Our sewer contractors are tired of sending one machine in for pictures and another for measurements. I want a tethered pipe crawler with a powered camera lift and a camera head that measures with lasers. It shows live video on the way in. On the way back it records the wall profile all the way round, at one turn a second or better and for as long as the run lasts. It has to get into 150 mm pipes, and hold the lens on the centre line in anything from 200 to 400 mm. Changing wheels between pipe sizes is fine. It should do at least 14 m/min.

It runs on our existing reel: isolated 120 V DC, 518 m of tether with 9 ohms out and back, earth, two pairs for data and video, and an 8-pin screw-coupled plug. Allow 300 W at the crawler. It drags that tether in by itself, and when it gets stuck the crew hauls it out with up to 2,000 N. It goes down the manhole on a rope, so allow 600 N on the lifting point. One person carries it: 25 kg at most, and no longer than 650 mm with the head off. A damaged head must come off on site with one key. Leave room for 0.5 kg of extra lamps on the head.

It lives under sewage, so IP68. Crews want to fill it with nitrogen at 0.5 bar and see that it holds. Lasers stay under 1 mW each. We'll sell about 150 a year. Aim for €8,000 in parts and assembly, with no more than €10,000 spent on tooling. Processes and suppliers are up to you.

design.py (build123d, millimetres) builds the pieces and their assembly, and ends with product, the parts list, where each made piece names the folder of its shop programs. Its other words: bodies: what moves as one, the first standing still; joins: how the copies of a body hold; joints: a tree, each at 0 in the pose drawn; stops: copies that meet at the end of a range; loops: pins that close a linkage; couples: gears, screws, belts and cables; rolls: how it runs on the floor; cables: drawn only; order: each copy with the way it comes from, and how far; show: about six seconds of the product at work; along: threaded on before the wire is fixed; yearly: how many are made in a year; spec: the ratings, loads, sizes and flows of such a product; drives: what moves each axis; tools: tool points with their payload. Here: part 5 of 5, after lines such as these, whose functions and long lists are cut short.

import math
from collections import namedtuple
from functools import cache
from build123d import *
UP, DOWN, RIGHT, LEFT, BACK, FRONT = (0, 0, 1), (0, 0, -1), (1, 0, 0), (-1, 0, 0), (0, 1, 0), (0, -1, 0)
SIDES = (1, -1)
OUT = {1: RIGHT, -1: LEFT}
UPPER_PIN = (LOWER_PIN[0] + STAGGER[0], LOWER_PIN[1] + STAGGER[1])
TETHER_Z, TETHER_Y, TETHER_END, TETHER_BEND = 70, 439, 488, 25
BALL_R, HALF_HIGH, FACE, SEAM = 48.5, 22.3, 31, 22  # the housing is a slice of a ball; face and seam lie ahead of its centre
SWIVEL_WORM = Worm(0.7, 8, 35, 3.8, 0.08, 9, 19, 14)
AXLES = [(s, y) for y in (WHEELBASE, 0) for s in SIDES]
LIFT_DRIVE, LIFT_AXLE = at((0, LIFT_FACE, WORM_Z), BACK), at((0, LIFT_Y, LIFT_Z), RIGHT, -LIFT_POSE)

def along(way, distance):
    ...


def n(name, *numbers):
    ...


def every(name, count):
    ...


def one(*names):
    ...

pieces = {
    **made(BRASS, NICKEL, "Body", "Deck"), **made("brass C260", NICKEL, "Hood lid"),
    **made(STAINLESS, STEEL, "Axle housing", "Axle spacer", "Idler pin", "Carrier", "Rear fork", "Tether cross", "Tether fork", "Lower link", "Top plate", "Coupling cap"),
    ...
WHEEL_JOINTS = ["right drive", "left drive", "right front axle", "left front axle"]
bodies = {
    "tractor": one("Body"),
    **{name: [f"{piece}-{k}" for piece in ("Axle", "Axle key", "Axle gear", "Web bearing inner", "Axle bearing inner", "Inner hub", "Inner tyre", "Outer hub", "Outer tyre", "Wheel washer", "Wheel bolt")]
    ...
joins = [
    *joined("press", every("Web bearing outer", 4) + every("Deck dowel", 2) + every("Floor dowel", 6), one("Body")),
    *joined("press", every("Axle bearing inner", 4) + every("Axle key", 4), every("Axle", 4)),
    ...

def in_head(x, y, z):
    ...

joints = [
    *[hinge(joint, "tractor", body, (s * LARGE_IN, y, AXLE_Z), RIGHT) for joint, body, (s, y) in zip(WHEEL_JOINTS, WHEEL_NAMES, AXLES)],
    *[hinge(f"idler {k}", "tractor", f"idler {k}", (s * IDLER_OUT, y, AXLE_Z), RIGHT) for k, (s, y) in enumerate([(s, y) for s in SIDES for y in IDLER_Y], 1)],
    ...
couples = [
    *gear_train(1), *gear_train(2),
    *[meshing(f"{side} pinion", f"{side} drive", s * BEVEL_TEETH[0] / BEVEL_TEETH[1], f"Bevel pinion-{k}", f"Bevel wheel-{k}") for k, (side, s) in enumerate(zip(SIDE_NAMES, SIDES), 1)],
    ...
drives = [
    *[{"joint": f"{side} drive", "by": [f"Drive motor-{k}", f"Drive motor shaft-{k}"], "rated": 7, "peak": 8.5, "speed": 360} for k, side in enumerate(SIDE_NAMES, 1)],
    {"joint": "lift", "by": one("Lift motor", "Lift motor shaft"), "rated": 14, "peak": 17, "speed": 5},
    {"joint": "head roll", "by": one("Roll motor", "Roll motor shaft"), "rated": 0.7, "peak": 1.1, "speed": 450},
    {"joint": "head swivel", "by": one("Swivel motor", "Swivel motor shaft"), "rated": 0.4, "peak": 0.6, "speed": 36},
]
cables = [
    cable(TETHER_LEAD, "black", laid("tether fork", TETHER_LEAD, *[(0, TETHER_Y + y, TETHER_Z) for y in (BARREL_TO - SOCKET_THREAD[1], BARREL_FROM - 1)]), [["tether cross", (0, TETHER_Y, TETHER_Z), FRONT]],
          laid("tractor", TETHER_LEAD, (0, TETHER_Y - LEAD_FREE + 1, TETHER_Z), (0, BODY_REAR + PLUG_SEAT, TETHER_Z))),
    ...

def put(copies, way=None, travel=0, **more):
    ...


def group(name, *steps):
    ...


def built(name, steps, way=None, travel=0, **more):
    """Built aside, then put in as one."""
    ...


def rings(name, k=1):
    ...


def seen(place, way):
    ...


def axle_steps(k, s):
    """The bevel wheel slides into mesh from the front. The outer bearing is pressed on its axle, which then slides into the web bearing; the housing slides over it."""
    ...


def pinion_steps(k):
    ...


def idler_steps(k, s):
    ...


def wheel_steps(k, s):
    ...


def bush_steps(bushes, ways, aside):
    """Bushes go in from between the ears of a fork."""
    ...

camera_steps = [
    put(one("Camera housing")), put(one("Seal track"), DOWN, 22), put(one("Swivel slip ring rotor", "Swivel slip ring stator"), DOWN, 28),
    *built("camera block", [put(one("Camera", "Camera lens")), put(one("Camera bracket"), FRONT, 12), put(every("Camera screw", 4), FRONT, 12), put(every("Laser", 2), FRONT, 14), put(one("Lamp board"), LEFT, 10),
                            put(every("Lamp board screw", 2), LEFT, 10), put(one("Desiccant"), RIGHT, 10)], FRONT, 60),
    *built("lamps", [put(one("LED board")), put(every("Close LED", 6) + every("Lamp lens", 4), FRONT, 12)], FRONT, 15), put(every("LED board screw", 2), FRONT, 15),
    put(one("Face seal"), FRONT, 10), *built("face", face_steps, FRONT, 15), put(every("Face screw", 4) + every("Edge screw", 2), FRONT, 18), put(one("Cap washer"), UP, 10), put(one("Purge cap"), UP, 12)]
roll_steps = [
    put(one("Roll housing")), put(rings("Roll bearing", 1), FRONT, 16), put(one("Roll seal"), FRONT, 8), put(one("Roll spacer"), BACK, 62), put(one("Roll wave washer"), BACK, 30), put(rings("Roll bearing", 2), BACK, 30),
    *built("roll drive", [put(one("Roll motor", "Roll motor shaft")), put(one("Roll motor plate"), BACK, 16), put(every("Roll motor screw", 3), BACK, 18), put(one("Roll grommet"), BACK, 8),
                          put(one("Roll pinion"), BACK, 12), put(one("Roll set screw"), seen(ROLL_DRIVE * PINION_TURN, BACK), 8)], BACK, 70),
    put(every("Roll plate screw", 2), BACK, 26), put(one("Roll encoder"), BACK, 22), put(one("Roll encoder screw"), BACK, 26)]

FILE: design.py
head_steps = [
    put(one("Lower block")), put(one("Worm bush"), BACK, 92),
    *built("swivel drive", [put(one("Motor sleeve")), put(one("Swivel motor", "Swivel motor shaft"), BACK, 60), put(every("Swivel motor screw", 2), FRONT, 16), put(one("Thrust washer"), FRONT, 14),
                            put(one("Swivel worm"), FRONT, 14), put(one("Swivel set screw"), UP, 8)], BACK, 92),
    put(one("Clamp screw"), BACK, 30), put(one("Swivel bush"), DOWN, 22), put(one("Swivel seal"), UP, 8), *built("camera", camera_steps, UP, 30),
    put(one("Swivel wheel"), DOWN, 16, lead=round(math.pi * SWIVEL_WORM.d * SWIVEL_WORM.teeth), at=in_head(0, 0, 0)), put(one("Clutch spring"), DOWN, 14),
    *built("clutch nut", [put(one("Clutch nut")), put(one("Swivel encoder ring"), DOWN, 6)], DOWN, 12), put(one("Swivel foot bush"), DOWN, 10), put(one("Cover seal"), DOWN, 8),
    *built("swivel cover", [put(one("Swivel cover")), put(one("Swivel encoder"), UP, 8)], DOWN, 12), put(every("Cover screw", 4), DOWN, 10),
    put(one("Motion board"), BACK, 24), put(every("Motion board screw", 4), BACK, 26), put(one("Drum seal"), BACK, 6),
    *built("roll shaft", [put(one("Roll shaft")), put(one("Wear sleeve"), BACK, 72), put(one("Roll slip ring rotor", "Roll slip ring stator"), BACK, 32)], BACK, 10), put(every("Drum screw", 7), BACK, 14),
    *built("roll unit", roll_steps, BACK, 72), put(one("Roll key"), path=[along(LEFT, 3), along(BACK, 22)]),
    *built("roll gear", [put(one("Roll gear")), put(one("Roll encoder ring"), FRONT, 8)], BACK, 22), put(one("Roll nut"), BACK, 16),
    *built("coupling cap", [put(one("Coupling cap")), put(one("Cap seal"), FRONT, 6), put(one("Spigot seal"), BACK, 18), put(one("Coupling plug"), BACK, 26), put(one("Plug seal"), BACK, 16),
                            put(one("Coupling dowel"), BACK, 8), put(n("Valve washer", 2), BACK, 8), put(n("Filling valve", 2), BACK, 14)], BACK, 14),
    put(every("Cap screw", 6), BACK, 14)]
# The head cable is potted in the carrier first. Its other end goes through the tower's gland, which is tightened before the links close in on it; then its contacts are clipped into their plug.
# So the deck goes on with the whole lift, and head cable and lift encoder are plugged in under it as it is lowered.
deck_steps = [
    group("carrier", put(one("Carrier")), put(one("Coupling socket"), FRONT, 12), put(one("Carrier potting"), in_place="poured")),
    put(one("Deck")), *[put(n("Lift bush", k), path=[along(OUT[-s], 5), along(DOWN, 30)]) for k, s in enumerate(SIDES, 1)], put(one("Lift encoder"), DOWN, 34), put(one("Lift encoder screw"), DOWN, 38),
    *built("lift wheel", [put(one("Lift hub")), put(one("Tolerance ring"), LEFT, 18), put(one("Lift wheel"), LEFT, 18), put(one("Lift encoder ring"), LEFT, 8)], DOWN, 45),
    put(one("Lift shaft"), RIGHT, 72), put(one("Lift pin"), seen(LIFT_AXLE, FRONT), 32),
    *[put(n("Lift seal", k), OUT[s], 28) for k, s in enumerate(SIDES, 1)], put(one("Lowering eye"), UP, 12), put(one("Gland"), FRONT, 10),
    *[step for k, s in enumerate(SIDES, 1) for step in (*built(f"lower link {k}", [put(n("Lower link", k)), put(n("Pivot bush", k), OUT[-s], 10)], OUT[s], 22),
                                                        put(n("Link washer", k), OUT[s], 14), put(n("Link screw", k), OUT[s], 24))],
    *built("upper arm", [put(one("Upper arm")), *bush_steps(n("Pivot bush", 3, 4, 5, 6), (LEFT, RIGHT) * 2, UP)], UP, 22), put(n("Pivot bolt", 5), RIGHT, 28), put(n("Pivot bolt", 6), LEFT, 28),
    put(["@carrier"], FRONT, 60), put(n("Pivot bolt", 1, 3), RIGHT, 28), put(n("Pivot bolt", 2, 4), LEFT, 28)]

# The tether joint is wired on the bench: its lead is potted in the tether fork, passes the cross and the rear fork with a bare end, and is soldered to the stern plug and potted there.
tether_steps = [
    put(one("Rear fork")), *bush_steps(n("Tether bush", 1, 2), (LEFT, RIGHT), BACK),
    put(one("Tether cross"), BACK, 18), put(n("Wave washer", 1, 2), BACK, 18), put(n("Pivot bolt", 7), RIGHT, 20), put(n("Pivot bolt", 8), LEFT, 20),
    *built("tether fork", [put(one("Tether fork")), *bush_steps(n("Tether bush", 3, 4), (DOWN, UP), FRONT), put(one("Tether socket"), BACK, 12), put(one("Socket potting"), in_place="poured")], BACK, 20),
    put(n("Wave washer", 3), FRONT, 16), put(n("Wave washer", 4), FRONT, 16), put(n("Pivot bolt", 9), UP, 20), put(n("Pivot bolt", 10), DOWN, 20),
    put(one("Stern plug"), FRONT, 8), put(one("Stern potting"), in_place="poured"), put(one("Stern seal"), FRONT, 8)]
# The stern socket's leads go in ahead of it, with their plugs and the earth terminal, and come up through the hood's rear way as the deck is lowered.
order = [
    put(one("Body")), put(every("Floor dowel", 6), UP, 56),
    *built("wheel drives", [put(one("Motor bulkhead")), *pinion_steps(1), *pinion_steps(2), put(every("Drive motor screw", 8), FRONT, 34)], UP, 52), put(every("Bulkhead screw", 2), UP, 56),
    *[step for k, (s, _) in enumerate(AXLES, 1) for step in axle_steps(k, s)],
    *[step for k in range(1, 11) for step in idler_steps(k, SIDES[k > 5])],
    put(one("Brake resistor"), UP, 50), put(every("Resistor screw", 2), UP, 56),
    *built("lift drive", [put(one("Lift bracket")), put(one("Thrust bush"), BACK, 8), put(one("Lift motor", "Lift motor shaft"), FRONT, 28), put(every("Lift motor screw", 4), BACK, 22),
                          put(one("Lift worm"), BACK, 14), put(one("Lift set screw"), UP, 12), *built("worm pedestal", [put(one("Worm pedestal")), put(rings("Worm bearing"), FRONT, 10)], BACK, 10)], UP, 52),
    put(every("Stand screw", 4), UP, 56),
    put(one("Converter"), UP, 50), put(every("Converter screw", 2), UP, 56), put(every("Standoff", 4), UP, 56), put(one("Control board"), UP, 30), put(every("Control board screw", 4), UP, 34),
    put(one("Right duct", "Left duct"), UP, 50), put(every("Duct screw", 4), UP, 56),
    put(n("Valve washer", 1), FRONT, 6), put(n("Filling valve", 1), FRONT, 12), put(one("Stern socket"), BACK, 12), put(every("Deck dowel", 2), UP, 10), put(one("Deck seal"), UP, 8),
    *built("deck", deck_steps, UP, 16), put(every("Deck screw", 20), UP, 14),
    put(every("Board spacer", 8) + every("Gap pad", 2), UP, 34), put(one("Power board", "Drive board"), UP, 32), put(every("Hood board screw", 8), UP, 38),
    *[put(one(f"Earth {part}"), UP, 30) for part in ("terminal", "washer", "lock washer", "screw")], put(one("Lid seal"), UP, 6), put(one("Hood lid"), UP, 10), put(every("Lid screw", 8), UP, 12),
    *built("tether joint", tether_steps, BACK, 12), put(every("Fork screw", 4), BACK, 14),
    *built("head", head_steps, FRONT, 22), *built("lock screw", [put(one("Lock screw")), put(one("Lock seal"), UP, 8)], UP, 36),
    *[step for k, (s, _) in enumerate(AXLES, 1) for step in wheel_steps(k, s)],
]

product = {
    "name": "Sewer crawler with laser-measuring camera head",
    "yearly": 150,
    "pieces": pieces, "bodies": bodies, "joins": joins, "joints": joints, "couples": couples, "drives": drives, "cables": cables, "order": order,
    "stops": [{"joint": joint, "at": s * TETHER_BEND, "between": one("Tether cross", fork)} for joint, fork in (("tether pitch", "Rear fork"), ("tether yaw", "Tether fork")) for s in SIDES],
    "loops": [{"between": ["upper arm", "carrier"], "at": (0, *UPPER_PIN), "axis": RIGHT}],
    "rolls": {"along": FRONT, "wheels": [[joint, f"Outer tyre-{k}"] for k, joint in enumerate(WHEEL_JOINTS, 1)]},
    "tools": [{"on": "Camera housing-1", "at": in_head(0, 0, HALF_HIGH), "payload_kg": 0.5}],
    "show": [{"move": {"roll": 300}, "light": True, "seconds": 1.5}, {"move": {"lift": 40}, "seconds": 1.5}, {"move": {"head swivel": 90}, "seconds": 1},
             {"move": {"head roll": 720, "roll": 100}, "seconds": 2.5, "steady": True}, {"move": {"head swivel": 0, "lift": 0}, "seconds": 1.5}],
    "spec": {"grams": 21500, "volts": 120, "watts": 300, "ip": 68,
             "loads": [{"on": "Tether socket-1", "newtons": 2000, "way": BACK}, {"on": "Lowering eye-1", "newtons": 600, "way": UP},  # hauled back by its tether; three times its weight
                       *[{"in": room, "bar": 0.5} for room in one("Body", "Camera housing")]]},
}
